Homes with hard floors, rugs and pets need their floors vacuumed and wiped every day, and the owners don't want to do it. We want a robot vacuum cleaner that also mops and treats the floor with UV-C light. It must map the home, work in the dark, clean along walls and notice gently when it touches furniture. The owner empties the dust and refills the water while the robot stands on the floor. It works indoors at 5 to 40 °C, among hair and damp dust.

The mop plate is a separate accessory, but the robot must carry it and wet it. The robot charges on our existing dock.

We are an appliance works with pressing, die casting, machining, painting, plastics and rubber shops and an assembly line. The usual suppliers of motors, electronics, castings, fasteners and packaging serve us.

| Target | Value |
|---|---|
| Volume | 60,000 a year |
| Works cost | €90 at most |
| Passes under furniture | 110 mm high |
| Turns on the spot | in a 450 mm gap |
| Mass, empty | 4 kg at most |
| Dust and water carried | 0.35 kg together; at least 0.25 L of dust and 0.2 L of water |
| Rated power | 50 W at 14.4 V |
| Running time | 2 h on a charge |
| Suction | at least 2,500 Pa |
| Speed | at least 0.25 m/s |
| Door sills | climbs 15 mm |
| Dock | two sprung contacts 82 mm apart; 20 V, 1.5 A |
| UV-C light | dark when the robot is lifted, even if its controller fails |
| Safety | IEC 60335-2-2 |

The designer's answer:

**What the floor asks of it**

At the limits the robot weighs 4.35 kg, or 43 N. With the load at the rear I allow 19 N on each drive wheel, to be confirmed by weighing. If deep carpet resists with a fifth of the weight, each wheel needs 43 × 0.2 / 2 × 0.03 = 0.13 N m at a 30 mm radius. A 15 mm sill asks for 19 N × √(30² − 15²) mm = 0.49 N m. At 0.3 m/s the robot carries 0.2 J into a chair leg.

**Shape, sight and energy**

| Choice | Taken | Alternative, and why it loses |
|---|---|---|
| Plan | Round, 352 mm over the bumper lip | A square front that turns in 450 mm can be only 318 mm wide. Its corners swing 66 mm past its flanks; the round body swings 18 mm. |
| Navigation | Laser scanner in a turret | A camera needs light. A fixed sensor in the front sees only ahead. The turret costs 18 mm of height, which the 110 mm allows. |
| Wheels | Sprung arms that fold to a stop | See below. |
| Dust and water | One bin, pulled out at the rear | A tank under the belly means turning the robot over. |
| Battery | Eight 18650 cells, 75 Wh | A third row needs 57.5 mm plus walls. Between the lamp's pocket and the caster's well there are 56.3 mm, and four more cells cost money. |

**Wheels that stand on stops**

Each wheel hangs on a trailing arm with 22.5 mm of travel. Its spring presses the wheel down with about 5 N hanging and 8 N standing. An empty robot puts about 14 N on each wheel, so the arm folds to its stop and the belly stays 8.5 mm over the floor. If springs this soft carried the robot, 0.35 kg of dust and water would sink it by 3.4 / (2 × 0.12 N/mm) = 14 mm, onto the floor.

**One gear set for four drives**

The cost limit decides this. A brushed motor and three moulded spur stages, 12:46, 12:46 and 12:44, give 53.9:1 for both wheels and both side brushes. That makes 240,000 of each smaller gear a year. The output gear also serves the roller, and it carries its own journal and square, so no steel axle is needed.

- **Wheel:** 0.15 N m at 95 rpm takes 1.5 W from a 4 W motor. The controller limits stall to 0.62 N m, above the 0.49 N m of the sill.
- **Output gear:** 0.62 N m / 13.2 mm is 47 N on a face 4.4 mm wide. At the pitch line that bends the tooth root with about 50 MPa, too near acetal's yield, so this gear is glass-filled nylon. Its acetal pinion sees 6 × 47 × 0.85 / (4.4 × 0.95²) = 60 MPa where one tooth bears alone, no better: the pair needs a wider face.
- **Wheel bearing:** a ball bearing beside the hub and a spigot in the gear's back, 10.5 mm apart, share the overhung wheel. With the robot standing, the bearing takes about 39 N.
- **Side brush:** The floor spreads the 62 mm bristles to 78 mm: 19 mm to their root, 18 mm on the slope and 41 mm lying flat. There 0.04 N m gives 0.5 N at the tips. At the flanks they end 2 mm outside the bumper's lip. Bristles 4 mm shorter would end 2 mm inside it and could miss a narrow strip along a straight wall. The price is that their soft tips sweep 454 mm in a turn.
- **Roller:** a belt and one spur stage give 7.3:1. At 1,200 rpm, 0.06 N m takes 7.5 W from a 10 W motor.

Acetal and nylon alternate along the train, so no gear meshes with its own material. At wheels and side brushes the output gear still turns on a spigot of its own nylon, which needs a bush.

**Dirt, air and water**

The 39 mm roller floats about 5 mm on its carriage to follow rugs. A thin silicone bellows joins the carriage to the bin's inlet without rubbing. Dust stays in the middle of the bin, and air leaves through gauze, foam and a pleated filter in the lid. The fan therefore sees only filtered air. It blows out through 650 mm² of slots on the left, against an inlet of 452 mm².

Water surrounds the dust chamber. A pump in a dry corner feeds two drip holes, and two dovetail grooves under the bin take the mop plate.

**Touch, sills and the UV-C light**

The bumper moves 4 mm back. Two light gates, toed out by 35°, sense it after 1 / cos 35° = 1.2 mm. Slotted tabs let it float sideways, and a leaf spring centres it. Stopping in the other 2.8 mm would take 0.3² / (2 × 0.0028) = 16 m/s², beyond the tyres' grip, so for a gentle touch the controller must slow the robot near furniture.

The bumper's sole stands 17 mm over the floor. Behind it a sill first meets the sloping belly or the caster's cone.

The lamp's supply runs through a switch at each wheel arm. A hanging wheel opens its switch, whatever the controller does.

**Materials and processes**

At 60,000 a year steel moulds with slides pay for themselves. They ask for about 0.7° of draft and even walls: 2.8 mm on chassis and shell, mostly 1.6 to 2.4 mm elsewhere.

| Pieces | Material | Process |
|---|---|---|
| Chassis | PC-ABS V0 | Injection moulded |
| Shell, bumper and strip, sensor cup, turret cap | PC-ABS | Moulded; cap painted |
| Top panel, front window, bin tub, tank cover, lid | PC | Moulded; clear bin shows its contents |
| Roller tray, guard and core, duct, filter frames | ABS | Moulded |
| Wheel housings, arms, covers and hubs, gear cases, output gears; battery door in V0 grade | PA6-GF30 | Moulded; arm pivots drilled |
| Pinions, second gears, pulleys, roller dog, side and roller gear covers, roller cap, caster fork, latch | Acetal | Moulded |
| First gears, caster roller | PA6 | Moulded |
| Tyres, brush hubs; roller blades | TPU; TPE | Tyres and blades overmoulded |
| Guard lip | TPE | Extruded |
| Keys, plug, bellows | Silicone | Pressed |
| Gaskets, filter foam, felt, flap | Foam, felt, EPDM | Die cut |
| Leaf spring; charging plates | Stainless 301; brass | Stamped |
| Contact studs; caster stem | Brass; C10C steel | Cold headed |
| Coil springs | Spring steel, stainless 304 | Wound |
| Boards | FR4 | Etched and reflowed |

Scanner, fan, motors, pump, battery, sensors and bearings are bought.

**Leads, assembly and service**

The main board lies over the battery, with most of its sockets near its edges. An 8 A fuse and a rocker switch cut the pack. Three cores and three contacts a pole share that current, 2.7 A each. Leads have slack at the wheel arms, the carriage and the bumper. The side brushes have a plug series of their own, so no drop switch's lead fits a brush motor's socket.

1. Sensors, switch, leaf spring and caster go on the chassis.
2. Roller carriage, lamp, battery and door go in from below.
3. Wheel modules, side drives, fan, scanner and board go in from above.
4. The bin slides in, then the shell closes from above.
5. Bumper, strip and side brushes come last.

The guard opens with two finger latches, a side brush comes off with one screw, and the filter pack has two grips. A wheel module leaves upward, so a worn tyre means taking bumper and shell off. I accept that for a stiff, closed belly.

**Against the brief**

| Target | Verdict |
|---|---|
| Cost | Not costed; quotes must show it before release. Shared gears, moulded axles, brushed motors and the eight-cell pack serve it. |
| 110 mm height | Met: 99.5 mm standing |
| 450 mm turning gap | Met: 389 mm over the body; about 454 mm over the soft bristles, but they bend |
| 4 kg | To be weighed: about 3.5 kg without the mop plate, going by sister models |
| Dust and water | Dust met: about 0.32 L. Water not shown: of about 0.22 L, air trapped over the filler's neck takes some 0.015 L; a fill must be measured, and the neck raised if it falls short. The 0.35 kg is then about 0.2 kg of water and 0.15 kg of dust |
| 50 W at 14.4 V | Missed at full load: fan 32 W, shafts 7.5 + 2 × 1.5 + 2 × 0.6 = 12 W, scanner, lamp and pump 3 W leave 3 W for all losses, less than the motors alone lose. The controller must throttle the fan, on rugs too: at 25 W it leaves 10 W for losses and still gives 3,000 × (25 / 32)^(2/3) = 2,500 Pa, with nothing to spare |
| 2 h | Missed at full power: 75 / 50 = 1.5 h. Two hours need an average below 37 W. The controller holds the fan to 15 W in everyday cleaning and gives it more only on rugs: 75 / (50 − 32 + 15) = 2.3 h when new, if the rest keeps to 18 W. Running time and pickup at that setting are to be tested. |
| 2,500 Pa | Fan rated 3,000 Pa; to be tested behind the filters. Missed at the everyday 15 W: 3,000 × (15 / 32)^(2/3) = 1,800 Pa. Whether 2,500 Pa on rugs alone will do is still to be asked of the buyer |
| 0.25 m/s | Met: 0.30 m/s at rated load |
| 15 mm sill | Missed until a trial shows the grip: the torque suffices, but the belly clears only 8.5 mm. It rides on the sill and takes load off the wheels, so their grip is uncertain. At the edge they need a friction of tan 60° = 1.7, more than plain TPU has, so the treads must hook over it; their depth is to be found by test, and the model's grooves, 1.6 mm deep, are unproven. |
| Dock | Met: plates 82 mm apart; charging takes 16.8 × 1.3 = 22 W of 30 W |
| UV-C dark when lifted | Met when a wheel hangs. Missed when only the front is tipped up and both wheels stay loaded: then it relies on the controller and cliff sensors. A third switch in series must open when the caster drops. Still to be worked out are a little sprung travel for the caster, a spring that its load of 43 − 2 × 19 = 5 N surely folds, and a seat for the switch. The model that follows lacks this switch, the wider gears and the bushes; they and the treads hold up the release. |
| UV-C treatment | Not shown: a spot passes the 6 mm slit in 0.02 s; the dose has to be worked out |
| 5 to 40 °C, hair, damp dust | To be tested, with motors and battery at 40 °C |
| IEC 60335-2-2 | To be tested |

Mopping itself also remains to be tested, once the mop plate exists.

design.py (build123d, millimetres) builds the pieces and their assembly, and ends with product, the parts list, where each made piece names the folder of its shop programs. Its other words: bodies: what moves as one, the first standing still; joins: how the copies of a body hold; joints: a tree, each at 0 in the pose drawn; stops: copies that meet at the end of a range; couples: gears, screws, belts and cables; followers: pushed along until they touch; rolls: how it runs on the floor; springs: their two ends; cables: drawn only; order: each copy with the way it comes from, and how far; show: about six seconds of the product at work; along: threaded on before the wire is fixed; bends: pressed aside as the other moves; limbs: a latch, tab or flap that bends as part of its piece; yearly: how many are made in a year; spec: the ratings, loads, sizes and flows of such a product; drives: what moves each axis; tools: tool points with their payload. Part 1 of 4:

FILE: design.py
"""Round vacuum and mop robot with laser scanner and UV-C lamp.

Body pieces are drawn about the middle of the belly: X forward, Y left, Z up.
Gearbox pieces are drawn about their output axis, with Z = 0 at the motor's face.
"""
import math
from functools import cache

from build123d import *


# ---------------------------------------------------------------- moulding and screws
STOUT, WALL, THIN, DRAFT = 2.8, 2.0, 1.6, 0.7                # walls of chassis and shell, of housings, of small covers
PLAY = 0.3                                                   # between mouldings that pass each other
BOSS, PILOT, CLEAR, HEAD = 6.2, 2.3, 3.2, 6.2                # ST2.9 thread-forming screw
SMALL_BOSS, SMALL_PILOT, SMALL_CLEAR, SMALL_HEAD = 4.8, 1.75, 2.5, 4.7   # ST2.2

# ---------------------------------------------------------------- outside
HANG = 31                                                    # belly over the floor with the wheels hanging
BELLY_R, RIM_R, RIM_Z = 124, 174, 12.5
BAND_R, BAND_Z = 172, 58
CROWN_R, DECK_Z, SHOULDER = 170, 73, 5.5
GAP_X, BUMPER_X, BUMP = -22.5, -15.5, 4                      # end of the rear wall, end of the bumper, its travel
FRONT_R = 162.5                                              # body behind the bumper
PANEL_R, PANEL_Z, CEILING_Z = 158, 71, 68.2                  # top panel
PANEL_FRONT_R = 154                                          # it leaves the deck's rim bare for the bumper's flange to slide on
LIP_R, LIP_Z, LIP_TOP, LIP_X = 176, 16, 24.5, -10
STRIP_R, STRIP_Z, REBATE_Z = 158.5, 8.5, 10.4
SILL_Z, SILL_ANGLE = STRIP_Z + 0.8, 30                       # the belly's edge is bevelled to above the strip's sole, so a sill slides on
WINDOW_ANGLE, WINDOW_Z, WINDOW_TOP = 56.5, 25.5, 54.5
EYE_ANGLE, EYE_Z, EYE_W, EYE_H, EYE_DEPTH = -78.5, 40.5, 21, 28.4, 6   # wall sensor
VENT_X0, VENT_X1, VENT_Z, VENT_PITCH, VENT_H, VENTS = -120.5, -31, 27, 5.6, 3, 5
EXHAUST_SLOTS = [(-89.5, -74.5), (-70, -55), (-50.5, -36.5)]   # 650 mm2 through the left grooves
MOP_X, MOP_Z = -60, 8                                        # room under the rear corners for the mop plate
CAP_R, CAP_Z, CAP_TOP, POST_ANGLES = 36.25, 81, 91, (0, 125, 235)
CAP_FOOT_Z, CAP_FOOT_T, CAP_RING_D, CAP_RING_H = 67.2, 1.8, 79, 3.5
CAP_SCREWS = [(21.5, 37.2), (-43, 0), (21.5, -37.2)]
SHELL_SCREWS = [(x, s * y) for x, y in ((2, 152.5), (144, 24), (66, 84), (-102, 129)) for s in (-1, 1)]
TUBE_Z = 47                                                  # where shell and chassis meet
PANEL_CLIPS = [(x, s * y) for x, y in ((100, 110), (-20, 149), (-105, 105)) for s in (-1, 1)]
CLIP_Z = 62
BIN_RIBS = [(-156, 30), (-150, 60), (-135, 90)]               # rear end and side of the ribs over the bin
KEYS_X, KEYS_Y, KEY_D, KEY_BOARD_Z = 108, 10, 13, 61
KEY_SCREWS = [(KEYS_X, -22), (KEYS_X, 22)]

# ---------------------------------------------------------------- bumper fittings
STRIP_SCREW_R, STRIP_SCREW_ANGLES, STRIP_BOSS_Z = 170.3, (-90, -70, -46, -22, 22, 46, 70, 90), 22
PEG_X, PEG_Y, PEG_D, PEG_PLAY = 130, 88, 4.4, 0.35
SIDE_FLOAT, PEG_FLOAT, SIDE_RAMP = 3, 2.4, 3.2               # its flanks and its tabs give so far sideways; it rides back by the ramp of its V slots
GATE_X, GATE_Y, GATE_ANGLE = 131.5, 68, 35                   # beam of a light gate; they toe out to feel the flanks
GATE_LEG, GATE_GAP, GATE_SCREW, GATE_PEG = 3, 4, (-11.5, 0), (-6.6, 0)
VANE_T, VANE_B, VANE_GAP = 1.5, 8, 1                         # a vane cuts its beam after 1.2 of the 4 ahead, or 1 of the 3 sideways
GATE_Z = LIP_Z + (VANE_T - GATE_GAP) / 2 - GATE_LEG
LEAF_X, LEAF_Z, LEAF_W, LEAF_T, LEAF_R = 156, 19.3, 6, 0.4, 1.6
LEAF_WEB, LEAF_ARM, LEAF_TIP, LEAF_ANGLE, LEAF_TIP_ANGLE, LEAF_TAB = 11, 34.4, 3, 16.5, 45, 7
LEAF_SCREWS = [(150.5, -5.5), (150.5, 5.5)]
LEAF_SEAT_Z = LEAF_Z + LEAF_W / 2 + 1 + LEAF_R
LEAF_PAD_R, LEAF_PAD_Y0, LEAF_PAD_Y1 = 171.8, 40, 53         # the leaf's tips slide on two pads inside the bumper's lip

# ---------------------------------------------------------------- gear set of wheels and side brushes
FINE, COARSE, SHIFT, BACKLASH = 0.5, 0.6, 0.3, 0.1           # modules, profile shift, play of a pair
PINION_TEETH, WHEEL_TEETH, OUTPUT_TEETH = 12, 46, 44
FINE_RATIO, COARSE_RATIO = WHEEL_TEETH / PINION_TEETH, OUTPUT_TEETH / PINION_TEETH
SECOND_U = COARSE * (PINION_TEETH + OUTPUT_TEETH) / 2
FIRST_U = SECOND_U + FINE * (PINION_TEETH + WHEEL_TEETH) / 2
MOTOR_U = 2 * FIRST_U - SECOND_U
CASE_FLOOR, PINION_W, FIRST_W, SECOND_W, OUTPUT_W, GEAR_TOP, CASE_W = 1.8, 2.1, 2.6, 5.8, 9.2, 13.6, 14
PIN_D, PIN_L, PIN_W, SPIGOT_D = 2, 14, 1, 4
COLLAR_L, JOURNAL_L, SHAFT_L, SQUARE = 10, 14.8, 24.6, 5.5   # output gear, from its back
BEARING_D, BEARING_BORE, BEARING_B, BEARING_W = 16, 8, 5, -1.4   # 688
BEARING_BOSS, BEARING_BOSS_W = 19.4, -3
# can motors: can, length, shaft, its length, screw, screw spacing, armature
MOTOR_370 = (24.4, 30.8, 2, 6, 3, 17, 16)
MOTOR_500 = (32, 19.5, 2, 6, 3, 17, 23)
MOTOR_385 = (27.7, 38, 2.3, 9, 2.5, 16, 18)

# ---------------------------------------------------------------- wheel modules
WHEEL_X, WHEEL_Z, WHEEL_D, WHEEL_B, TREADS = -10, -1, 60, 18, 28
HUB_R, DRUM_R, WHEEL_W = 21, 25.5, -0.8
ARM_Y, ARM_R, ARM_L, ARM_ANGLE, ARM_SWING, COVER_W = 124.8, 17, 66, 31, 21, 16.2
ARM_SCREWS = [(-6.5, -15.3), (-6.5, 15.3), (38, -13.6), (38, 13.6)]
PIVOT_X = WHEEL_X + ARM_L * math.cos(math.radians(ARM_ANGLE))
PIVOT_Z = WHEEL_Z + ARM_L * math.sin(math.radians(ARM_ANGLE))
PIVOT_D, PIVOT_L, NOSE_D = 4, 45, 8.4
LEVER_ANGLE, LEVER_L, LEVER_B, LEVER_W, FINGER_L = 110, 30, 8, 11, 26.5   # spring lever
HOUSING_X0, HOUSING_X1, HOUSING_Y0, HOUSING_Y1, SEAT_Z, HOUSING_TOP = -51.7, 55.2, 102.8, 145.6, 12.4, 55
NOSE_ENDS, NOSE_BORE = (HOUSING_Y0 + 2.6 - ARM_Y, HOUSING_Y1 - 2.6 - ARM_Y), PIVOT_D + 0.1
HOUSING_SCREWS = [(-54.2, 110), (-54.2, 131), (57.6, 112)]
SPRING_Y, SPRING_D, SPRING_WIRE, EYELET_D, EYELET_BORE = ARM_Y + 12.5, 6.4, 0.8, 3.6, 1.6
SPRING_X0, POST_X0, POST_X1, EYELET_BACK = -33.8, -39.4, -36, 5.6   # the hooks bear in an eyelet on the post and in one behind the lever
SPRING_X1 = PIVOT_X + LEVER_L * math.cos(math.radians(LEVER_ANGLE)) - EYELET_BACK * math.sin(math.radians(LEVER_ANGLE))
SPRING_Z = PIVOT_Z + LEVER_L * math.sin(math.radians(LEVER_ANGLE)) + EYELET_BACK * math.cos(math.radians(LEVER_ANGLE))
# D2F-01L30 microswitch: it trips 9.5 +- 1 over its holes, and the hanging wheel presses it to 7.9
SWITCH_HOLES, LEVER_ROOT, SWITCH_PRESSED, SWITCH_SWING, FINGER_D = [(-5, -3.25), (-5, 3.25)], (0.42, -5.5), 2.9, 21, 4
DROP_SWITCH_X, DROP_SWITCH_Y = PIVOT_X + FINGER_L * math.cos(math.radians(LEVER_ANGLE)) - FINGER_D / 2 + 0.1 - SWITCH_PRESSED, 122

# ---------------------------------------------------------------- side brushes and caster
BRUSH_X, BRUSH_Y, BRUSH_PHASES = 91.5, 100, (7, -16)
BRUSH_HUB_R, BRUSH_HUB_Z, BRUSH_TOP, BRUSH_ARM_R = 11, 0.4, 7, 24.5
DISH_R = 16.5                                                # flat of the dish that a brush turns in
TUFT_R, TUFT_Z, TUFT_DROOP, TUFT_L, TUFT_D = 19, 1.7, 29, 62, 3
SIDE_MOTOR_Z, SIDE_ANGLE, SIDE_R, SIDE_COVER_W = 38.2, 49, 16.2, 15.8
SIDE_EARS, SIDE_LUGS = [(-20.5, 0), (32, -19.6), (32, 19.6)], [(10, -16.6), (10, 16.6), (62.4, 0)]
CASTER_X, TRAIL, CASTER_Z, CASTER_D, CASTER_B = 122, 7.5, 2.5, 22, 14
FORK_R, FORK_FOOT_R, FORK_Z, FORK_RIM_Z = 20, 8.5, -4.5, 5   # its cone carries on the belly's ramp, so a sill meets no upright face
FORK_HOOD_Z, FORK_TOP, STEM_D, STEM_SEAT_Z = 14.2, 21, 4, 31

# ---------------------------------------------------------------- roller carriage
ROLLER_X, ROLLER_Z, ROLLER_D = -34, 10.5, 39               # the blades reach 0.5 under the floor line
TRAY_Y0, TRAY_Y1, TRAY_Z, TUNNEL_R = -79, 89, -1.5, 20.2
TRAY_PIVOT_X, TRAY_PIVOT_Z, TRAY_ARMS, TRUNNION_D, FLOAT = 22, 8, (-55, 65), 4.4, 5.2
OUTLET_Y, OUTLET_Z0, OUTLET_Z1, OUTLET_X, OUTLET_WALL = 42, 14.6, 26, -59.5, 1.5
SLEEVE_T, DIRT_WINDOW = 0.5, (-49.5, 49.5, 11.8, 34.2)       # the bellows passes through the bay's wall
NIBS, NIB_D = [(s * 54, z) for s in (-1, 1) for z in (15.5, 30.5)], 2.4   # its pull-through nibs, (y, z)
TRAY_SCREWS, HANGER_Y = [(-58.8, 1.7), (-8, 1.7)], -62
GUARD_Z, GUARD_SWING, TRAY_LIP_X = -3.5, 18, -9.6
TONGUE_X, TONGUE_YS, TONGUE_B = -60.5, (-57, 67), 9          # the guard hangs on two rigid tongues behind the roller
CLIP_X, CLIP_YS, CLIP_B, CLIP_SEAT_Z, CLIP_BARB = -3.3, (-18, 36), 12, 6, 1   # and on two finger latches ahead of it
DRIVE_ANGLE, ROLLER_MOTOR_U, BELT_W, BELT_B = 16, 36.7, 4, 3.8   # GT2 belt, 86 long
BIG_PULLEY_TEETH, SMALL_PULLEY_TEETH = 30, 15
DRIVE_LUGS = [(-16.9, 0), (28, 11.6), (14, -14.2)]
ROLLER_Y0, ROLLER_Y1, CORE_R0, CORE_R1, BLADE_ROOT_R = -75.6, 83.6, 8.8, 10.35, 12.3
DOG_D, DOG_R, DOG_B, DOG_CROWN = 9.2, 7, 2.4, 0.7             # four crowned claws drive the roller, and let it tilt 9 degrees to come out
DOG_W0, DOG_W1 = -3.6, GEAR_TOP - SHAFT_L - 1.8
DOG_W, SOCKET_Y = (DOG_W0 + DOG_W1) / 2, TRAY_Y0 - DOG_W1 + 3
POCKET_X0, POCKET_X1, POCKET_Y, POCKET_Z = -64, 17.5, 98.5, 37.5
ROOF_Z = POCKET_Z + STOUT

# ---------------------------------------------------------------- air way and scanner
FAN_X, FAN_Y, FAN_Z, FAN_H, IMPELLER_D, FAN_INLET = -25, 67, 49.5, 15.5, 60, 24
FAN_EARS = [(38, 9), (-27, -28.8), (27, 29)]
PORT_Y0, PORT_Y1, PORT_Z = 42, 92, 46.8
DUCT_Z, DUCT_FLOORS, DUCT_SCREWS = 62, (FAN_Z - 1, 22.9), [(-36.5, 112), (-46, 143.2)]
DUCT_X0, DUCT_X1, DUCT_Y, DUCT_GASKET_T = -63.3, -41, FAN_Y + 36.1, 3   # the fan squeezes the gasket by 30%
SCANNER_Z, SCANNER_TURN, SCANNER_MOTOR_U, SCANNER_BELT_Z = 53, -102, 47, 63
SCANNER_EARS = [(40, 24), (40, -24), (-38, 8), (0, -41)]
HEAD_R, HEAD_TOP, LENS_ANGLE = 31.5, 88, 203

# ---------------------------------------------------------------- bin
BIN_X, BIN_Y, BIN_FOOT_Y, BIN_SEAM_Z = -70.5, 117.3, 114.5, 39
BAY_X, LAND_X, GASKET_T, GASKET_B = -66, -67.35, 4.5, 4.5    # the latched bin squeezes the port's gasket by 30%
OVERTRAVEL, PIN_STROKE = 0.8, 1                              # past the latch to the end stops; of the contact pins, each way
TUB_TOP, TUB_WALL, FRAME_Z, FRAME_TOP = 37.4, 2.4, 39.8, 48.5
PARTITION, DIRECTOR_H, DIRECTOR_B = 1.7, 0.3, 0.6            # inner walls; the ridge that the weld melts
DUST_X, DUST_Y, INLET_Z0, INLET_Z1 = -150, 66, 18, 32
FLAP_Z, FLAP_T, FLAP_LAP, FLAP_SWING = 33.2, 0.5, 2, 70      # the flap inside the inlet bends about this level
WELL_X0, WELL_X1, WELL_Y, WELL_Z = -143, -82, 58, 50.6
WELL_MIDDLE = (WELL_X0 + WELL_X1) / 2
FRAME_SCREWS = [(x, s * y) for x, y in ((-100, 100), (-155, 35)) for s in (-1, 1)]
HINGE_X, HINGE_Z, HINGE_R, HINGE_Y, LID_SWING = BIN_X + 2.2, 39.1, 2.1, 98, 194   # the open lid leans on the tub
LATCH_X0, LATCH_X1, LATCH_Y, LATCH_Z, LATCH_TRAVEL = -163, -153, 14, 44.4, 3
CATCH_X, CATCH_Y, CATCH_Z, CATCH_W, CATCH_BEND = DUST_X + 3.1, 22, 28, 12, 4.5   # the two hooks that keep the lid shut
GRIP_Y, GRIP_B, GRIP_SEAT_Z, GRIP_Z = WELL_Y - 0.15, 12, 31.7, 25   # the mesh frame's two snap grips
FILLER, FILLER_Z, TAB_L, TAB_B, SCOOP_Z = (-98, -93), BIN_SEAM_Z - 2.3, 21, 9, BIN_SEAM_Z - 5.6
STEP_X, MOP_RAIL_X, MOP_RAIL_Y, MOP_RAIL_B, MOP_RAIL_Z, MOP_DETENT = -79.5, -106, 45, 9, 2.6, (-100, 0)   # where the mop plate slides on
PUMP_Y, PUMP_Z, PUMP_NOZZLES = 102, 29.5, (-84, -92, -100)
DRIPS, STUD_YS, STUD_Z = [(-90, -79), (-90, 79)], (104, 110), 17.5

# ---------------------------------------------------------------- under the belly and on the chassis
DOOR_X0, DOOR_X1, DOOR_Y, DOOR_Z = 18, 99, 72, 4.4
DOOR_SCREWS = [(x, s * y) for x, y in ((94, 45), (37, 63)) for s in (-1, 1)]
BATTERY_X, BATTERY_B, BATTERY_L, BATTERY_ROOF = 69.5, 37, 135, 42.4
JACK_X, JACK_Y, JACK_Z = 92.5, 24, 33                  # the socket that the battery plugs into
JACK_SCREWS, JACK_SEAT_Z = [(JACK_X + 0.5, JACK_Y + s * 12) for s in (-1, 1)], BATTERY_ROOF + STOUT
LAMP_X, LAMP_B, LAMP_L, LAMP_Z, LAMP_SCREW_Y, LAMP_LEAD_Y = 37.5, 13, 106, 9, 49, 39
BOARD_Z, BOARD_T = 50, 1.6
BOARD_SCREWS = [(x, s * 62) for x in (56, 84) for s in (-1, 1)]
BOARD_OUTLINE = [(42, -76, 3), (102, -76, 3), (102, -42, 2), (137, -42, 3), (137, 42, 3), (102, 42, 2), (102, 76, 3), (42, 76, 3)]
# the main board's sockets: JST series, pins, x, y, direction of the row; the brushes have a series of their own, so no switch's plug fits the motor rail
SOCKETS = {"fan": ("XH", 4, 46.5, 58, 90), "bin": ("PH", 4, 46.5, 45, 90), "switch": ("XH", 6, 46.5, 29, 90), "lamp": ("PH", 2, 64, 71.5, 0),
           "battery": ("XH", 7, 46.5, 7, 90), "scanner": ("PH", 4, 46.5, -17, 90), "roller": ("XH", 2, 46.5, -30, 90), "speaker": ("PH", 2, 46.5, -41, 90),
           "keys": ("PH", 6, 78, 0, 90), "wall": ("PH", 3, 64, -71.5, 0), "receivers": ("PH", 7, 121, -26.5, 0), "dock": ("XH", 2, 123, 27, 0),
           **{f"{hand} {name}": ("EH" if name == "brush" else "PH", pins, x, side * y, angle) for side, hand in ((-1, "right"), (1, "left")) for name, pins, x, y, angle in (
               ("wheel", 6, 51, 71.5, 0), ("drop", 2, 76, 71.5, 0), ("side cliff", 3, 94, 71.5, 0), ("brush", 2, 97.5, 52, 90), ("bump", 3, 112, 34, 0),
               ("front cliff", 3, 123, 36, 0))}}
PLATE_X, PLATE_Y, PLATE_B, PLATE_L, PLATE_T, PLATE_Z, PLATE_SEAT_Z, PLATE_SCREW_Y = 110, 41, 16, 20, 0.6, -0.6, 7.5, 14.5
PLATE_BEND, PLATE_FLANGE = 0.8, 6.8
PLATE_LEG = PLATE_SEAT_Z - PLATE_Z - 2 * PLATE_BEND - PLATE_T
CLIFF_PLACES, CLIFF_Z, CLIFF_EAR = [(146, -62.5), (140, -19), (140, 19), (146, 62.5)], 13.5, -7.5
SPEAKER, SPEAKER_D, SPEAKER_Z = (-76, 136), 23, 13
ROCKER, ROCKER_Z = (-74, -130), 13.8                         # sunk clear of the mop plate
ROLLER_CABLE = (8, -22)


# ================================================================ sketches and features
def polar(r, angle, about=(0, 0)):
    return about[0] + r * math.cos(math.radians(angle)), about[1] + r * math.sin(math.radians(angle))


def spots(place, points):
    """Points of a module's own frame, as they lie in plan once it is placed."""
    return [tuple((place * Pos(*p)).position)[:2] for p in points]


def disc(d, *centres):
    with BuildSketch() as sketch:
        with Locations(*(centres or [(0, 0)])):
            Circle(d / 2)
    return sketch.sketch


def plate(x0, x1, y0, y1, r=0, grow=0):
    """A rectangle with corners of radius r, grown all round."""
    with BuildSketch() as sketch:
        with Locations(((x0 + x1) / 2, (y0 + y1) / 2)):
            Rectangle(abs(x1 - x0) + 2 * grow, abs(y1 - y0) + 2 * grow)
        if r and r + grow > 0:
            fillet(sketch.vertices(), r + grow)
    return sketch.sketch


def slot(x0, x1, y, width):
    """A slot along X between the centres of its ends."""
    with BuildSketch() as sketch:
        with Locations(((x0 + x1) / 2, y)):
            SlotCenterToCenter(x1 - x0, width)
    return sketch.sketch


def outline(*corners):
    """A polygon through (x, y) or (x, y, corner radius)."""
    with BuildSketch() as sketch:
        Polygon(*[c[:2] for c in corners], align=None)
        for x, y, r in (c for c in corners if len(c) == 3):
            fillet(sketch.vertices().sort_by_distance((x, y, 0))[0], r)
    return sketch.sketch


def capsule(*circles):
    """What a belt round circles (x, radius) on the X axis encloses."""
    leans = [math.degrees(math.acos((a[1] - b[1]) / (b[0] - a[0]))) for a, b in zip(circles, circles[1:])]
    turns = [180, *leans, 0]
    with BuildSketch() as sketch:
        with BuildLine():
            for (x, r), a, b in zip(circles, turns, turns[1:]):
                ThreePointArc(polar(r, a, (x, 0)), polar(r, (a + b) / 2, (x, 0)), polar(r, b, (x, 0)))
            for (x0, r0), (x1, r1), a in zip(circles, circles[1:], leans):
                Line(polar(r0, a, (x0, 0)), polar(r1, a, (x1, 0)))
            mirror(about=Plane.XZ)
        make_face()
    return sketch.sketch.clean()


def rounded(r, *centres):
    """What a round of radius r covers as it moves within a polygon."""
    with BuildSketch() as sketch:
        Polygon(*centres, align=None)
        offset(amount=r)
    return sketch.sketch


def around(sketch, count):
    return Sketch() + [Rot(0, 0, 360 * k / count) * sketch for k in range(count)]


def prism(sketch, z0, z1, draft=DRAFT, on=Plane.XY):
    """The sketch at z0, drawn out to z1 and narrowing on the way by the draft."""
    base, way, solids = on.offset(z0), on.z_dir * (z1 - z0), []
    for face in (base * sketch).faces():
        solid = Solid.extrude(face, way)
        if draft:
            sides = [f for f in solid.faces() if abs(f.normal_at().dot(on.z_dir)) < 0.5]
            solid = solid.draft(sides, Plane(base.origin, z_dir=way), draft)
        solids.append(solid)
    return Part(solids)


def across(sketch, y0, y1, draft=0):
    """A side view (x, z) drawn out along Y."""
    return prism(sketch, -y0, -y1, draft, Plane.XZ)


def along(sketch, x0, x1, draft=0):
    """A front view (y, z) drawn out along X."""
    return prism(sketch, x0, x1, draft, Plane.YZ)


def turned(*corners):
    """A half section (r, z), revolved about Z."""
    return Solid.revolve((Plane.XZ * outline(*corners)).face(), 360, Axis.Z)


def pad(sketch, z0, z1, draft=DRAFT):
    add(prism(sketch, z0, z1, draft))


def join(*solids):
    add([s for solid in solids for s in solid.solids()])


def cut(*solids):
    add([s for solid in solids for s in solid.solids()], mode=Mode.SUBTRACT)


def pocket(sketch, z0, z1, draft=DRAFT):
    cut(prism(sketch, z0, z1, draft))


def rods(d, centres, z0, z1):
    return prism(disc(d, *centres), z0, z1, 0)


def posts(d, centres, top, root):
    """Screw bosses, d across at their free end."""
    return prism(disc(d, *centres), top, root, -0.6)


def pilots(d, centres, mouth, floor):
    """Cored holes, d across at their mouth."""
    return prism(disc(d, *centres), mouth, floor, 0.55)


def holes(d, centres, z0, z1):
    cut(rods(d, centres, z0, z1))


def bosses(d, centres, top, root):
    join(posts(d, centres, top, root))


def keep(solid):
    add(solid, mode=Mode.INTERSECT)


def snap_hook(length, width, barb=0.6, ramp=0, thick=1.2):
    """An arm that rises from Z = 0 behind the YZ plane; its barb points to +X and catches at Z = length. With a ramp that high, a pull frees it."""
    lean, crest = length * math.tan(math.radians(1)), length + ramp
    side = outline((-lean - thick - 0.2, -0.5), (-lean, -0.5), (0, length), (barb, crest), (barb, crest + 0.6), (-0.4, crest + 2.6), (-thick + 0.1, crest + 2.6))
    return across(side, -width, width) & prism(plate(-4, 4, -width / 2, width / 2), -1, crest + 4)


def involute(module, teeth, shift, gap_on_x=False):
    """A 20 degree spur gear, with a tooth or a gap on +X."""
    pitch, pressure = module * teeth / 2, math.radians(20)
    base, tip, root = pitch * math.cos(pressure), pitch + module * (1 + shift), pitch - module * (1.25 - shift)
    thickness = module * (math.pi / 2 + 2 * shift * math.tan(pressure)) - BACKLASH / 2

    def half(r):
        roll = math.acos(min(base / r, 1))
        return math.degrees(thickness / (2 * pitch) + math.tan(pressure) - pressure - math.tan(roll) + roll)

    radii, step = (root, (root + tip) / 2, tip), 360 / teeth
    edges = []
    for k in range(teeth):
        middle = step * (k + 0.5 * gap_on_x)
        up, down = ([polar(r, middle + side * half(r)) for r in radii] for side in (-1, 1))
        edges += [Edge.make_three_point_arc(*up), Edge.make_line(up[2], down[2]), Edge.make_three_point_arc(*down[::-1]),
                  Edge.make_line(down[0], polar(root, middle + step - half(root)))]
    return Sketch([Face(Wire(edges))])


def pulley_d(teeth):
    """Over the teeth of a GT2 pulley."""
    return 2 * teeth / math.pi - 0.508


def pulley(teeth):
    return disc(pulley_d(teeth)) - around(disc(1.15, (pulley_d(teeth) / 2 - 0.2, 0)), teeth)


def bent_strip(start, heading, thickness, *moves):
    """The edge of a strip whose right-hand face leaves start. Moves: a straight length, or (angle to the left, inside radius)."""
    here, right, left = Vector(*start), [], []
    side = lambda angle: Vector(*polar(1, angle + 90))
    first = here, here + side(heading) * thickness
    for move in moves:
        if isinstance(move, tuple):
            angle, r = move
            centre = here + side(heading) * (r + thickness if angle > 0 else -r)
            for edges, reach in ((right, -r - thickness), (left, -r)) if angle > 0 else ((right, r), (left, r + thickness)):
                edges.append(Edge.make_three_point_arc(*(centre + side(heading + angle * f) * reach for f in (0, 0.5, 1))))
            heading += angle
        else:
            step, shift = Vector(*polar(move, heading)), side(heading) * thickness
            right.append(Edge.make_line(here, here + step))
            left.append(Edge.make_line(here + shift, here + shift + step))
        here = right[-1] @ 1
    return Sketch([Face(Wire([Edge.make_line(*first), *right, Edge.make_line(here, left[-1] @ 1), *left]))])


def other_hand(part):
    with BuildPart() as hand:
        add(part.mirror(Plane.XZ))
    return hand.part


# ================================================================ the skin, from which the shells are cut
@cache
def dome(inset=0):
    """Wall, band and deck."""
    foot = RIM_R + (RIM_R - BAND_R) * (RIM_Z + 1) / (BAND_Z - RIM_Z)
    return turned((0, -1), (foot - inset, -1), (BAND_R - inset, BAND_Z), (CROWN_R - 0.88 * inset, DECK_Z - inset, SHOULDER - inset), (0, DECK_Z - inset))


@cache
def belly(inset=0):
    """All that lies over the flat and the cone of the underside."""
    far = RIM_R + 6
    return turned((0, inset), (BELLY_R - inset / 8, inset), (far - inset / 8, RIM_Z * (far - BELLY_R) / (RIM_R - BELLY_R) + inset), (far - inset / 8, 80), (0, 80))


# ================================================================ where the modules lie in the body
def arm_place(side):
    """side: -1 right, 1 left. X runs from the axle to the pivot, Z outboard."""
    x, z = polar(1, ARM_ANGLE)
    return Plane((WHEEL_X, side * ARM_Y, WHEEL_Z), (x, 0, z), (0, side, 0)).location


def side_place(side):
    return Plane((BRUSH_X, side * BRUSH_Y, SIDE_MOTOR_Z), (*polar(1, -side * SIDE_ANGLE), 0), (0, 0, -1)).location


def cliff_place(r, angle):
    return Rot(0, 0, angle) * Pos(r, 0, CLIFF_Z)


def gate_place(side):
    """X points from the beam to the bumper's vane."""
    return Pos(GATE_X, side * GATE_Y, GATE_Z) * Rot(0, 0, side * GATE_ANGLE)


def brush_turn(side):
    """Whole teeth of its output gear away from the gearbox's line."""
    tooth = 360 / OUTPUT_TEETH
    return tooth * round((BRUSH_PHASES[side > 0] + side * SIDE_ANGLE) / tooth)


def drop_switch_place(side):
    """The free end of the lever lies outboard on both sides."""
    return Pos(DROP_SWITCH_X, side * DROP_SWITCH_Y, HOUSING_TOP + 2.9) * Rot(90 - 90 * side, 0, 0) * Pos(0, 0, -2.9)


DRIVE_PLACE = Plane((ROLLER_X, TRAY_Y0, ROLLER_Z), (polar(1, DRIVE_ANGLE)[0], 0, polar(1, DRIVE_ANGLE)[1]), (0, -1, 0)).location
ROLLER_PLACE = Plane((ROLLER_X, 0, ROLLER_Z), (polar(1, DRIVE_ANGLE)[0], 0, polar(1, DRIVE_ANGLE)[1]), (0, 1, 0)).location
SCANNER_PLACE = Pos(0, 0, SCANNER_Z) * Rot(0, 0, SCANNER_TURN)
FAN_PLACE = Pos(FAN_X, FAN_Y, FAN_Z)
EYE_PLACE = Plane((*polar(172.7, EYE_ANGLE), EYE_Z), (*polar(1, EYE_ANGLE + 90), 0), (*polar(1, EYE_ANGLE), 0)).location
SIDES = (-1, 1)
PLATE_SCREWS = [(PLATE_X, s * PLATE_Y + t * PLATE_SCREW_Y) for s in SIDES for t in SIDES]
STRIP_SCREWS = [polar(STRIP_SCREW_R, a) for a in STRIP_SCREW_ANGLES]
SIDE_SCREWS = [p for s in SIDES for p in spots(side_place(s), SIDE_EARS)]
CLIFF_SCREWS = [polar(r + CLIFF_EAR, a) for r, a in CLIFF_PLACES]
MODULE_SCREWS = [(x, s * y) for s in SIDES for x, y in HOUSING_SCREWS]
GATE_SCREWS = [p for s in SIDES for p in spots(gate_place(s), [GATE_SCREW])]
LAMP_SCREWS = [(LAMP_X, s * LAMP_SCREW_Y) for s in SIDES]


# ================================================================ chassis
def chassis_hollows(share=0):
    """All that is hollowed up into the underside, grown by that share of its wall."""
    wall, stout = share * WALL, share * STOUT
    rebate = plate(GAP_X, 200, -200, 200, grow=wall) - disc(2 * (STRIP_R - 1 - wall), (-BUMP, 0))
    front = POCKET_X1 - 5.5 + wall - stout                                           # a thinner wall where the wheel motors swing past
    bay = plate(POCKET_X0, front, -POCKET_Y, POCKET_Y, grow=stout) + plate(-20, POCKET_X1, -82, 82, grow=stout)
    dish = turned((0, -1), (31 + 2.25 * wall, -1), (DISH_R + wall / 4, BRUSH_TOP + 1 + wall), (0, BRUSH_TOP + 1 + wall))
    edge, crest = STRIP_R - 1, SILL_Z + stout
    bevel = turned((STRIP_R, -1), (STRIP_R, crest), (edge, crest), (edge - (crest + 1) / math.tan(math.radians(SILL_ANGLE)), -1))
    bevel = Pos(-BUMP, 0) * bevel & prism(plate(GAP_X, 200, -200, 200, grow=wall), -1, 20)
    hollows = [
        (plate(-200, MOP_X, -200, 200, grow=stout), MOP_Z + stout - wall),
        (rebate, REBATE_Z),
        *[(plate(PEG_X - 10, 160, s * PEG_Y - 8 - SIDE_FLOAT, s * PEG_Y + 8 + SIDE_FLOAT, 3, wall), REBATE_Z) for s in SIDES],
        (bay, POCKET_Z + stout - wall),
        (plate(DOOR_X0 - 10, DOOR_X1, -DOOR_Y, DOOR_Y, 6, stout), DOOR_Z + stout - wall),
        (plate(BATTERY_X - 19.5, BATTERY_X + 19.5, -68.6, 68.6, 2, stout), BATTERY_ROOF + stout - wall),
        (plate(BATTERY_X + 10, JACK_X + 4.2, JACK_Y - 16, JACK_Y + 16, 1, stout), BATTERY_ROOF + stout - wall),
        (plate(LAMP_X - 7, LAMP_X + 7, -54, 54, 1, wall), LAMP_Z),
        *[(plate(10, TRAY_PIVOT_X + 4.5, y - 7.4, y + 7.4, grow=wall), TRAY_PIVOT_Z + 4) for y in TRAY_ARMS],
        *[(plate(TRAY_PIVOT_X - 2.4, TRAY_PIVOT_X + 2.4, y - 11.4, y + 11.4, grow=wall), TRAY_PIVOT_Z + 2.35) for y in TRAY_ARMS],
        (disc(2 * (FORK_R + 1.2 + wall), (CASTER_X, 0)), FORK_TOP + 0.1),
        (disc(7.4 + 1.6 * wall, *SHELL_SCREWS), TUBE_Z - WALL),
        (disc(6.6 + 1.6 * wall, *MODULE_SCREWS), SEAT_Z - WALL),
        (plate(ROCKER[0] - 11.5, ROCKER[0] + 11.5, ROCKER[1] - 8.5, ROCKER[1] + 8.5, 1, wall), ROCKER_Z)]
    return [s for sketch, top in hollows for s in prism(sketch, -1, top + wall).solids()] + [Pos(BRUSH_X, s * BRUSH_Y) * dish for s in SIDES] + bevel.solids()


def housing_plan(inset=0):
    return outline((HOUSING_X0 + inset, HOUSING_Y0 + inset, 3 - inset), (HOUSING_X1 - inset, HOUSING_Y0 + inset, 3 - inset),
                   (HOUSING_X1 - inset, HOUSING_Y1 - inset, 3 - inset), (HOUSING_X0 + inset, HOUSING_Y1 - inset, 3 - inset))


def suction_tunnel(wall=0):
    """From the bin's port to the fan's inlet."""
    front = FAN_X + 19 + wall
    plan = outline((LAND_X - 1, PORT_Y0 - wall), (front, PORT_Y0 - wall, 16 + wall), (front, PORT_Y1 + wall, 16 + wall), (LAND_X - 1, PORT_Y1 + wall))
    if wall:
        return prism(plan, ROOF_Z - 1, PORT_Z + wall)
    return prism(plan, ROOF_Z - 1, PORT_Z + 1, 0) & along(plate(PORT_Y0 + 0.2, PORT_Y1 - 0.2, ROOF_Z, PORT_Z), LAND_X - 0.5, 0, 0.55)


def handed(sketch):
    """A plan on the left and its mirror image on the right."""
    return sketch + sketch.mirror(Plane.XZ)


def cliff_wells(grow=0):
    return Sketch() + [Rot(0, 0, angle) * plate(r - 3.8, r + 3.8, -10.3, 10.3, 1, grow) for r, angle in CLIFF_PLACES]


def bay_windows():
    """For the bellows and the contact block, and a recess for each hinge of the bin."""
    windows = plate(*DIRT_WINDOW, 2) + disc(NIB_D, *NIBS) + plate(STUD_YS[0] - 1.6, STUD_YS[1] + 1.6, STUD_Z - 3.1, STUD_Z + 3.1)
    hinges = [plate(s * (HINGE_Y - 0.8), s * (HINGE_Y + PIN_L + 0.8), HINGE_Z - HINGE_R - 0.6, HINGE_Z + HINGE_R + 0.6) for s in SIDES]
    return Part([*along(windows, LAND_X - 0.5, POCKET_X0 + 1).solids(), *along(Sketch() + hinges, BAY_X - 0.5, BAY_X + OVERTRAVEL + 0.1).solids()])


def battery_window():
    return prism(plate(JACK_X - 3.2, JACK_X + 3.2, JACK_Y - 6, JACK_Y + 6, 0.6), BATTERY_ROOF - 1, JACK_SEAT_Z + 1, -3)


@cache
def make_chassis():
    pegs = [p for side in SIDES for p in spots(gate_place(side), [GATE_PEG])]
    deck_screws = spots(SCANNER_PLACE, SCANNER_EARS), spots(FAN_PLACE, FAN_EARS)
    wheel_opening = outline((-49, 105.2), (22, 105.2), (22, 124), (34.5, 124), (34.5, 143), (-35, 143), (-35, 125), (-49, 125))
    with BuildPart() as chassis:
        # floor, with a wall over every hollow
        add(belly())
        cut(belly(STOUT))
        add(chassis_hollows(1))
        # curbs of the wheel modules, the bin's bay with the ledges that it slides on, and the way to the fan
        join(prism(handed(housing_plan() - housing_plan(WALL)), SEAT_Z, 0, -DRAFT),
             prism(plate(BAY_X - 2, POCKET_X0 + 0.2, -BIN_Y - 2, BIN_Y + 2), MOP_Z, BAND_Z),
             prism(handed(plate(-117, POCKET_X0, BIN_Y + 0.35, BIN_Y + 3.1)), MOP_Z, BAND_Z),
             prism(handed(plate(-135, POCKET_X0, BIN_FOOT_Y + 0.4, BIN_Y + 1.5)), MOP_Z, RIM_Z - 0.05),
             suction_tunnel(THIN))
        # ribs from the battery's box to the roller's and to the caster's well
        join(prism(handed(plate(POCKET_X1 + 1, BATTERY_X - 21, 14, 16.1) + plate(POCKET_X1 + 1, BATTERY_X - 21, 28, 30.1)), DOOR_Z + 1, POCKET_Z, 0.7),
             prism(handed(plate(BATTERY_X + 21, CASTER_X - 4, 6, 8)) + plate(BATTERY_X + 21, CASTER_X - 3, -1, 1), DOOR_Z + 1, STEM_SEAT_Z - 1, 0.7))
        # bosses, wells and seats
        join(posts(BOSS, SIDE_SCREWS, SIDE_MOTOR_Z - SIDE_COVER_W, 1),
             posts(BOSS, DOOR_SCREWS, DOOR_Z + 10.5, DOOR_Z),
             posts(BOSS, deck_screws[0], SCANNER_Z, POCKET_Z),
             posts(BOSS, deck_screws[1], FAN_Z, POCKET_Z),
             posts(SMALL_BOSS, BOARD_SCREWS, BOARD_Z, BATTERY_ROOF),
             posts(SMALL_BOSS, LAMP_SCREWS, LAMP_Z + 7.5, LAMP_Z),
             posts(SMALL_BOSS, PLATE_SCREWS, PLATE_SEAT_Z, 1),
             posts(SMALL_BOSS, LEAF_SCREWS, LEAF_SEAT_Z, 1),
             posts(SMALL_BOSS, CLIFF_SCREWS, CLIFF_Z, 1),
             posts(8.6, [(CASTER_X, 0)], STEM_SEAT_Z, FORK_TOP),
             posts(SMALL_BOSS, GATE_SCREWS, GATE_Z, 1),
             posts(4, pegs, GATE_Z, 1),
             rods(1.9, pegs, GATE_Z - 1, GATE_Z + 2),
             prism(plate(131, 133.2, -12, 12), FORK_TOP, BOARD_Z, 0.55),             # carries the board's tongue
             prism(cliff_wells(THIN - 0.1), 1, CLIFF_Z - 2),
             prism(disc(SPEAKER_D + 3.6, SPEAKER) - disc(SPEAKER_D - 3, SPEAKER), MOP_Z, SPEAKER_Z + 2.5))
        # outline and hollows
        keep(belly() & prism(disc(2 * (RIM_R - STOUT - PLAY)) & plate(-200, GAP_X - 3.5, -200, 200) + disc(2 * FRONT_R), -1, 60, 0))
        cut(*chassis_hollows(),
            prism(plate(GAP_X - 3.5, GAP_X + 1, -200, 200) - disc(2 * (FRONT_R - 3.5)), RIM_Z - 0.05, 20, 0),
            prism(plate(-200, BAY_X, -BIN_FOOT_Y - 0.4, BIN_FOOT_Y + 0.4), RIM_Z + 1, -1, 0),
            prism(plate(-200, BAY_X, -BIN_Y - 0.3, BIN_Y + 0.3), RIM_Z - 0.05, 60, 0))
        # the bumper's guide pegs, the bosses of the battery's socket, the bin's end stops and the land of its port's gasket
        join(rods(PEG_D, [(PEG_X, s * PEG_Y) for s in SIDES], REBATE_Z + 0.5, STRIP_Z - 0.3),
             posts(SMALL_BOSS, JACK_SCREWS, JACK_SEAT_Z - 7.6, BATTERY_ROOF + 0.5),
             along(plate(-76, -73, 15, 27) + plate(73, 76, 15, 27), BAY_X + 0.5, BIN_X + OVERTRAVEL, 1))
        add(along(plate(PORT_Y0, PORT_Y1, FRAME_TOP - 7.2, FRAME_TOP - 0.2, 1, GASKET_B), BAY_X + 0.5, LAND_X, 0))
        # air ways, and windows for the contact block, wheels, motors, sensors, charging plates, switch and speaker
        cut(suction_tunnel(),
            rods(FAN_INLET + 2, [(FAN_X, FAN_Y)], PORT_Z - 2, FAN_Z),
            bay_windows(),
            prism(handed(wheel_opening), -1, SEAT_Z, 0),
            prism(handed(plate(20, 39, 101.5, 106)), SEAT_Z - 3, SEAT_Z + 1, 0),
            prism(cliff_wells(), CLIFF_Z, 0),
            prism(handed(plate(PLATE_X - PLATE_B / 2, PLATE_X + PLATE_B / 2, PLATE_Y - PLATE_L / 2, PLATE_Y + PLATE_L / 2, grow=0.4)), -1, 4, 0),
            prism(plate(ROCKER[0] - 9.55, ROCKER[0] + 9.55, ROCKER[1] - 6.4, ROCKER[1] + 6.4), 0, ROCKER_Z + 4, 0),
            rods(SPEAKER_D + 0.3, [SPEAKER], SPEAKER_Z, SPEAKER_Z + 3),
            rods(2, [SPEAKER, *[polar(5.5, a, SPEAKER) for a in range(0, 360, 60)]], 0, SPEAKER_Z - 0.5))
        # holes for shafts and the battery's socket, and cable ways to the roller motor and the lamp
        cut(rods(11, [(BRUSH_X, s * BRUSH_Y) for s in SIDES], 0, 12),
            rods(STEM_D + 0.15, [(CASTER_X, 0)], 0, STEM_SEAT_Z + 1),
            prism(slot(ROLLER_X - 0.3, ROLLER_X + 3.8, HANGER_Y, 6.9), POCKET_Z - 1, ROOF_Z + 1, 0),
            rods(7, [ROLLER_CABLE], POCKET_Z - 1, ROOF_Z + 1),
            battery_window(),
            prism(plate(LAMP_X - 4.5, LAMP_X + 4.5, LAMP_LEAD_Y - 5, LAMP_LEAD_Y + 5, 1), LAMP_Z - 1, LAMP_Z + 3, 0))
        # screw holes
        cut(rods(CLEAR, SHELL_SCREWS, 0, TUBE_Z + 1),
            rods(CLEAR, MODULE_SCREWS, 0, SEAT_Z + 1),
            pilots(PILOT, DOOR_SCREWS, DOOR_Z, DOOR_Z + 9.2),
            pilots(PILOT, SIDE_SCREWS, SIDE_MOTOR_Z - SIDE_COVER_W, REBATE_Z + WALL),
            pilots(PILOT, deck_screws[0], SCANNER_Z, ROOF_Z - 1),
            pilots(PILOT, deck_screws[1], FAN_Z, ROOF_Z - 1),
            pilots(SMALL_PILOT, BOARD_SCREWS, BOARD_Z, BOARD_Z - 6.2),
            pilots(SMALL_PILOT, JACK_SCREWS, JACK_SEAT_Z, JACK_SEAT_Z - 6.2),
            pilots(SMALL_PILOT, LAMP_SCREWS, LAMP_Z, LAMP_Z + 6.2),
            pilots(SMALL_PILOT, PLATE_SCREWS, PLATE_SEAT_Z, 0.9),
            pilots(SMALL_PILOT, LEAF_SCREWS, LEAF_SEAT_Z, 10),
            pilots(SMALL_PILOT, GATE_SCREWS, GATE_Z, GATE_Z - 6.2),
            pilots(SMALL_PILOT, CLIFF_SCREWS, CLIFF_Z, 6))
    return chassis.part


@cache
def make_battery_door():
    with BuildPart() as door:
        plan = lambda inset: outline((DOOR_X0 + inset, -DOOR_Y + inset), (DOOR_X1 - inset, -DOOR_Y + inset, 6 - inset),
                                     (DOOR_X1 - inset, DOOR_Y - inset, 6 - inset), (DOOR_X0 + inset, DOOR_Y - inset))
        pad(plan(PLAY), 0, DOOR_Z)
        pocket(plan(PLAY + 1.4), DOOR_Z, 1.8)
        for y in (-50, -17, 17, 50):                                                 # ribs under the battery
            pad(plate(BATTERY_X - 21, DOOR_X1 - 1, y - 0.55, y + 0.55), 1.5, DOOR_Z, 0)
        pad(plate(BATTERY_X - 21.5, BATTERY_X - 20.4, -DOOR_Y + 1, DOOR_Y - 1), 1.5, DOOR_Z, 0)
        pad(disc(8.8, *DOOR_SCREWS), 1.5, DOOR_Z, 0)
        for y in (y + s * 9.3 for y in TRAY_ARMS for s in SIDES if abs(y + s * 9.3) < DOOR_Y):   # seats of the tray's trunnions
            pad(plate(TRAY_PIVOT_X - 1.1, TRAY_PIVOT_X + 1.1, y - 1.6, y + 1.6), 1.5, TRAY_PIVOT_Z - TRUNNION_D / 2 - 0.1)
        pad(plate(LAMP_X - 5, LAMP_X + 5, -40, 40, 1, 1.4), 1.5, 3, 0)
        pocket(plate(LAMP_X - 5, LAMP_X + 5, -40, 40, grow=0.3), 1.2, 4, 0)
        pocket(plate(LAMP_X - 3, LAMP_X + 3, -37, 37, 2), -1, 4, 0)
        holes(HEAD, DOOR_SCREWS, 0, 2.8)
        holes(CLEAR, DOOR_SCREWS, 0, DOOR_Z)
    return door.part


@cache
def make_charging_plate():
    """A hat section along X, its crown on Z = 0."""
    bend, leg, flange = PLATE_BEND, PLATE_LEG, PLATE_FLANGE
    rise, reach = leg + 2 * (bend + PLATE_T), PLATE_L / 2 + bend
    with BuildPart() as contact:
        add(across(bent_strip((-reach - flange, rise - PLATE_T), 0, PLATE_T, flange, (-90, bend), leg, (90, bend), PLATE_L - 2 * (bend + PLATE_T),
                              (90, bend), leg, (-90, bend), flange), -PLATE_B / 2, PLATE_B / 2))
        holes(SMALL_CLEAR, [(s * PLATE_SCREW_Y, 0) for s in SIDES], 0, rise + 1)
    return contact.part


# ================================================================ upper shell
def shell_room(wall):
    """The outside (wall 0) or the room within the upper shell."""
    rear = dome(wall) & prism(plate(-200, GAP_X - wall, -200, 200), 0, 80)
    front = prism(disc(2 * (FRONT_R - wall)), RIM_Z - 5, PANEL_Z - wall)
    if wall:
        rear -= prism(disc(2 * (PANEL_R + wall)), PANEL_Z - wall, 80, 0)
    return rear + front


def vent_lines():
    return [VENT_Z + k * VENT_PITCH for k in range(VENTS)]

def vent_holes(side):
    """A small opening at the rear end of each groove; on the left the grooves are cut through for the exhaust"""
    openings = [plate(VENT_X0 + 0.2, VENT_X0 + 1.6, z - 1.1, z + 1.1, 0.6) for z in vent_lines()]
    exhaust = [slot(x0, x1, z, VENT_H - 0.4) for z in vent_lines() for x0, x1 in EXHAUST_SLOTS if side > 0]
    return Part([*across(Sketch() + openings, side * 130, side * 118).solids(), *(across(Sketch() + exhaust, 175, 135).solids() if exhaust else [])])


def bin_opening():
    return prism(plate(-200, -100, -BIN_Y - 0.5, BIN_Y + 0.5), RIM_Z - 1, BAND_Z + PLAY)


def front_notches():
    """For the leaf spring, the bumper's vanes, the wall sensor and the receivers' lead; open below, so the shell comes down over the leads"""
    notches = ((plate(140, 190, -44, 44), 27), (handed(plate(125, 190, GATE_Y - 7, GATE_Y + 18)), 20), (plate(13, 52, -200, -148), 57), (plate(140, 190, -17, -7), 51))
    return [prism(plan, RIM_Z - 1, top, 1) for plan, top in notches]


def turret_opening():
    return prism(disc(CAP_RING_D + 0.6) + disc(10, *CAP_SCREWS), CAP_FOOT_Z, DECK_Z, -DRAFT)


@cache
def make_upper_shell():
    grooves = Sketch() + [slot(VENT_X0 + VENT_H / 2, VENT_X1 - VENT_H / 2, z, VENT_H) for z in vent_lines()]
    bin_ribs = handed(Sketch() + [plate(x, BAY_X + 1, y - 0.8, y + 0.8) for x, y in BIN_RIBS]) + [plate(x - 0.8, x + 0.8, -90, 90) for x in (-125, -95)]
    at_clips = lambda half, y0, y1: Sketch() + [plate(x - half, x + half, y + math.copysign(1, y) * y0, y + math.copysign(1, y) * y1) for x, y in PANEL_CLIPS]
    under = PANEL_Z - 0.5
    with BuildPart() as shell:
        add(shell_room(0))
        # the room within, the seat of the top panel and the bin's opening
        cut(shell_room(STOUT),
            prism(plate(-200, 200, -200, 200), RIM_Z, -2, 0),
            prism(disc(2 * PANEL_R + 0.6), PANEL_Z, 80, 0),
            bin_opening())
        cut(*front_notches())
        # under the deck: bosses, ribs over the bin, the latch's catch, stiffeners, the panel's catches, the ledge that the cap stands on
        join(posts(6.6, SHELL_SCREWS, TUBE_Z, under),
             posts(SMALL_BOSS, KEY_SCREWS, KEY_BOARD_Z + BOARD_T, under),
             posts(SMALL_BOSS, DUCT_SCREWS, DUCT_Z, under),
             prism(bin_ribs, under, BAND_Z + 0.4, 0.6),
             prism(plate(BAY_X, BAY_X + 1.5, -BIN_Y - 2, BIN_Y + 2), under, BAND_Z + 0.2, 0.6),
             prism(plate(LATCH_X0 - 1.8, LATCH_X0 + 0.15, -12, 12), PANEL_Z + 0.5, BAND_Z + PLAY, 0.6),
             prism(handed(plate(-175, LATCH_X0 - 1, 3.45, 4.55)), BAND_Z + PLAY, DECK_Z, -0.6) & dome(1),
             prism(Sketch() + [Rot(0, 0, angle) * plate(52, FRONT_R - 2, -0.6, 0.6) for angle in (-62, -36, 36, 62)], under, CEILING_Z - 2.8, 0),
             prism(at_clips(5, 0.1, 1.7), under, CLIP_Z + 0.1, 0.6),
             prism(disc(CAP_RING_D + 4.6) + disc(13.6, *CAP_SCREWS), CEILING_Z + 0.5, CAP_FOOT_Z - 1.8),
             posts(SMALL_BOSS, CAP_SCREWS, CAP_FOOT_Z - 7, CAP_FOOT_Z - 1))
        # openings in the deck for the turret, the keys and the panel's hooks; screw holes
        cut(turret_opening(),
            prism(disc(2 * HEAD_R + 3), CAP_FOOT_Z, 55, -DRAFT),
            prism(plate(KEYS_X - 10, KEYS_X + 10, -KEYS_Y - 9, KEYS_Y + 9, 5, 0.2), PANEL_Z - 0.8, DECK_Z, 0),
            rods(KEY_D + 1, [(KEYS_X, s * KEYS_Y) for s in SIDES], CEILING_Z - 1, DECK_Z),
            prism(at_clips(4.4, -2.4, 0.1), CEILING_Z - 0.01, DECK_Z, 0),
            pilots(PILOT, SHELL_SCREWS, TUBE_Z, CEILING_Z + 0.5),
            rods(SMALL_PILOT, KEY_SCREWS + DUCT_SCREWS, 55, CEILING_Z + 0.5),
            rods(SMALL_PILOT, CAP_SCREWS, CAP_FOOT_Z - 5.8, DECK_Z))
        # vents: five grooves on each side
        cut(*[across(grooves, s * 180, s * 110) - dome(0.7) for s in SIDES], *[vent_holes(s) for s in SIDES])
    return shell.part


@cache
def make_top_panel():
    """Its underside on Z = 0."""
    thick = DECK_Z - PANEL_Z
    with BuildPart() as panel:
        pad(disc(2 * PANEL_FRONT_R) + (disc(2 * PANEL_R) & plate(-200, GAP_X - 1, -200, 200)), 0, thick, 0)
        chamfer(panel.edges().group_by(Axis.Z)[-1], 0.4)
        holes(2 * CAP_R + 1.2, [(0, 0)], -1, thick)
        holes(KEY_D + 0.5, [(KEYS_X, s * KEYS_Y) for s in SIDES], -1, thick)
        add([Pos(x, y) * Rot(0, 0, math.copysign(90, y)) * Rot(180, 0, 0) * snap_hook(PANEL_Z - CLIP_Z, 8) for x, y in PANEL_CLIPS])
    return panel.part


@cache
def make_turret_cap():
    """Z = 0 under its foot ring."""
    skirt, top, ring = CAP_Z - CAP_FOOT_Z, CAP_TOP - CAP_FOOT_Z, CAP_FOOT_T
    with BuildPart() as cap:
        add(turned((0, top), (CAP_R - 0.2, top, 3), (CAP_R, skirt), (CAP_R - THIN, skirt), (CAP_R - THIN - 0.2, top - THIN, 1.4), (0, top - THIN)))
        post = turned((CAP_R - 2.7, 0), (CAP_R + 1.5, 0), (CAP_R + 1.5, ring), (CAP_R + 0.3, ring), (CAP_R, skirt), (CAP_R - 1, skirt + 0.5),
                      (CAP_R - 1.2, top - 1), (CAP_R - 3.1, top - 1))
        post &= prism(plate(30, 40, -1.5, 1.5), 0, top, -DRAFT)
        blend = along(plate(-2.6, 2.6, skirt - 1, skirt + 0.3) - disc(2, (-2.7, skirt - 1), (2.7, skirt - 1)), 30, 40)
        blend &= prism(disc(2 * CAP_R - 0.1) - disc(2 * (CAP_R - THIN) + 0.1), 0, top, 0)
        add([Rot(0, 0, angle) * solid for angle in POST_ANGLES for solid in (post, blend)])
        pad(disc(CAP_RING_D) + disc(9.2, *CAP_SCREWS) - disc(2 * CAP_R + 0.9), 0, ring, 0)
        pad(disc(CAP_RING_D) - disc(2 * CAP_R + 0.9), ring, CAP_RING_H, 2)
        holes(SMALL_CLEAR, CAP_SCREWS, -1, ring)
    return cap.part


@cache
def make_key_pad():
    keys = [(0, s * KEYS_Y) for s in SIDES]
    with BuildPart() as keypad:
        pad(plate(-10, 10, -KEYS_Y - 9, KEYS_Y + 9, 5), -0.8, 0, 0)
        pad(disc(KEY_D, *keys), 0, DECK_Z - PANEL_Z, 2)
        pad(disc(4.5, *keys), -0.8, KEY_BOARD_Z + BOARD_T + 2.25 - PANEL_Z, 2)
    return keypad.part


def duct_plan(inset=0):
    """Narrow from the fan, then wide to the vents; the room runs out at both ends."""
    i, past = inset, 3 * bool(inset)
    narrow = plate(DUCT_X0 + i, DUCT_X1 - i, DUCT_Y - past, 139 - i)
    wide = outline((-94 + i, 122.5 + i), (-53 - i, 122.5 + i), (-53 - i, 147.5 + i), (-33 - i, 147.5 + i), (-33 - i, 175 + past), (-94 + i, 175 + past))
    return narrow, wide


@cache
def make_exhaust_duct():
    """Its mouth follows the shell's wall round the vents."""
    top = CEILING_Z - 0.2
    with BuildPart() as duct:
        for plan, floor in zip(duct_plan(), DUCT_FLOORS):
            pad(plan, DUCT_Z - THIN, floor)
            pad(plan, DUCT_Z - THIN, top)
        pad(plate(-42, -33, 108, 116, 3) + plate(-54, -42, 138, 148, 1), DUCT_Z - THIN, DUCT_Z, 0)
        for plan, floor in zip(duct_plan(1.5), DUCT_FLOORS):
            pocket(plan, top, floor + THIN, 0.6)
        keep(dome(STOUT + PLAY))
        holes(SMALL_CLEAR, DUCT_SCREWS, DUCT_Z - 3, DUCT_Z + 1)
    return duct.part


@cache
def make_exhaust_foam():
    with BuildPart() as foam:
        pad(plate(-29.5, 29.5, 0, CEILING_Z - 0.2 - DUCT_FLOORS[1] - THIN, 1), -2.5, 2.5, 0)
    return foam.part


@cache
def make_duct_gasket():
    """Between the fan's outlet and the duct; it also shuts the duct above the fan."""
    half = (DUCT_X1 - DUCT_X0) / 2
    return sheet(plate(-half, half, -1.6, CEILING_Z - 0.3 - FAN_Z, 0.6) - plate(3 - half, half - 3, 1.4, FAN_H - 1.2, 0.6), DUCT_GASKET_T)


# ================================================================ bumper
def sector(half):
    return outline((0, 0), polar(260, -half), (260, 0), polar(260, half))


def window_opening(grow=0):
    """The front window's outline, as a solid that passes through the wall."""
    z0, z1, inner = WINDOW_Z - grow, WINDOW_TOP + grow, WINDOW_ANGLE - 2
    middle = prism(sector(inner) - disc(320), z0, z1, 0)
    ends = [Rot(0, 0, s * WINDOW_ANGLE) * along(plate(-s * 14, 0, WINDOW_Z, WINDOW_TOP, 3, grow), 161, 185) for s in SIDES]
    return middle + ends


def eye_oval(grow=0):
    return plate(-EYE_W / 2, EYE_W / 2, -EYE_H / 2, EYE_H / 2, EYE_W / 2 - 0.5, grow)


def eye_opening():
    return EYE_PLACE * prism(eye_oval(-0.6), -2.6, 1.2, -42) & prism(disc(400), LIP_TOP + 0.1, DECK_Z, 0)


def bumper_bosses():
    return [disc(5.2, p) + Rot(0, 0, a) * plate(STRIP_SCREW_R, RIM_R, -2.6, 2.6) for p, a in zip(STRIP_SCREWS, STRIP_SCREW_ANGLES)]


def leaf_pads():
    return handed(plate(0, LIP_R, LEAF_PAD_Y0, LEAF_PAD_Y1)) & (disc(2 * RIM_R) - disc(2 * LEAF_PAD_R))


def vane_plan(side):
    """The blade that cuts a light gate's beam."""
    return Pos(0, 0, -GATE_Z) * gate_place(side) * plate(VANE_GAP, 30, -VANE_B / 2, VANE_B / 2) & disc(2 * RIM_R)


def peg_window():
    """Where a chassis peg may wander in the bumper's tab: the leaf spring centres it in the V, whose flanks are steep enough to slide dry."""
    far, side = BUMP - PEG_PLAY, PEG_FLOAT - PEG_PLAY
    return rounded(PEG_D / 2 + PEG_PLAY, (PEG_PLAY, 0), (SIDE_RAMP, -side), (far, -0.6), (far, 0.6), (SIDE_RAMP, side))


def bumper_cheek():
    """Thickens the wall where the bumper wraps past its widest line, so that a slide can leave it"""
    section = outline((171, STRIP_BOSS_Z), (169.4, BAND_Z), (168, 67.6), (166.4, 70), (163.4, DECK_Z - 1.5), (180, DECK_Z - 1.5), (180, STRIP_BOSS_Z))
    return Pos(BUMPER_X, 0) * Rot(0, 0, -DRAFT) * along(section, -4, 70) & dome(0.9)
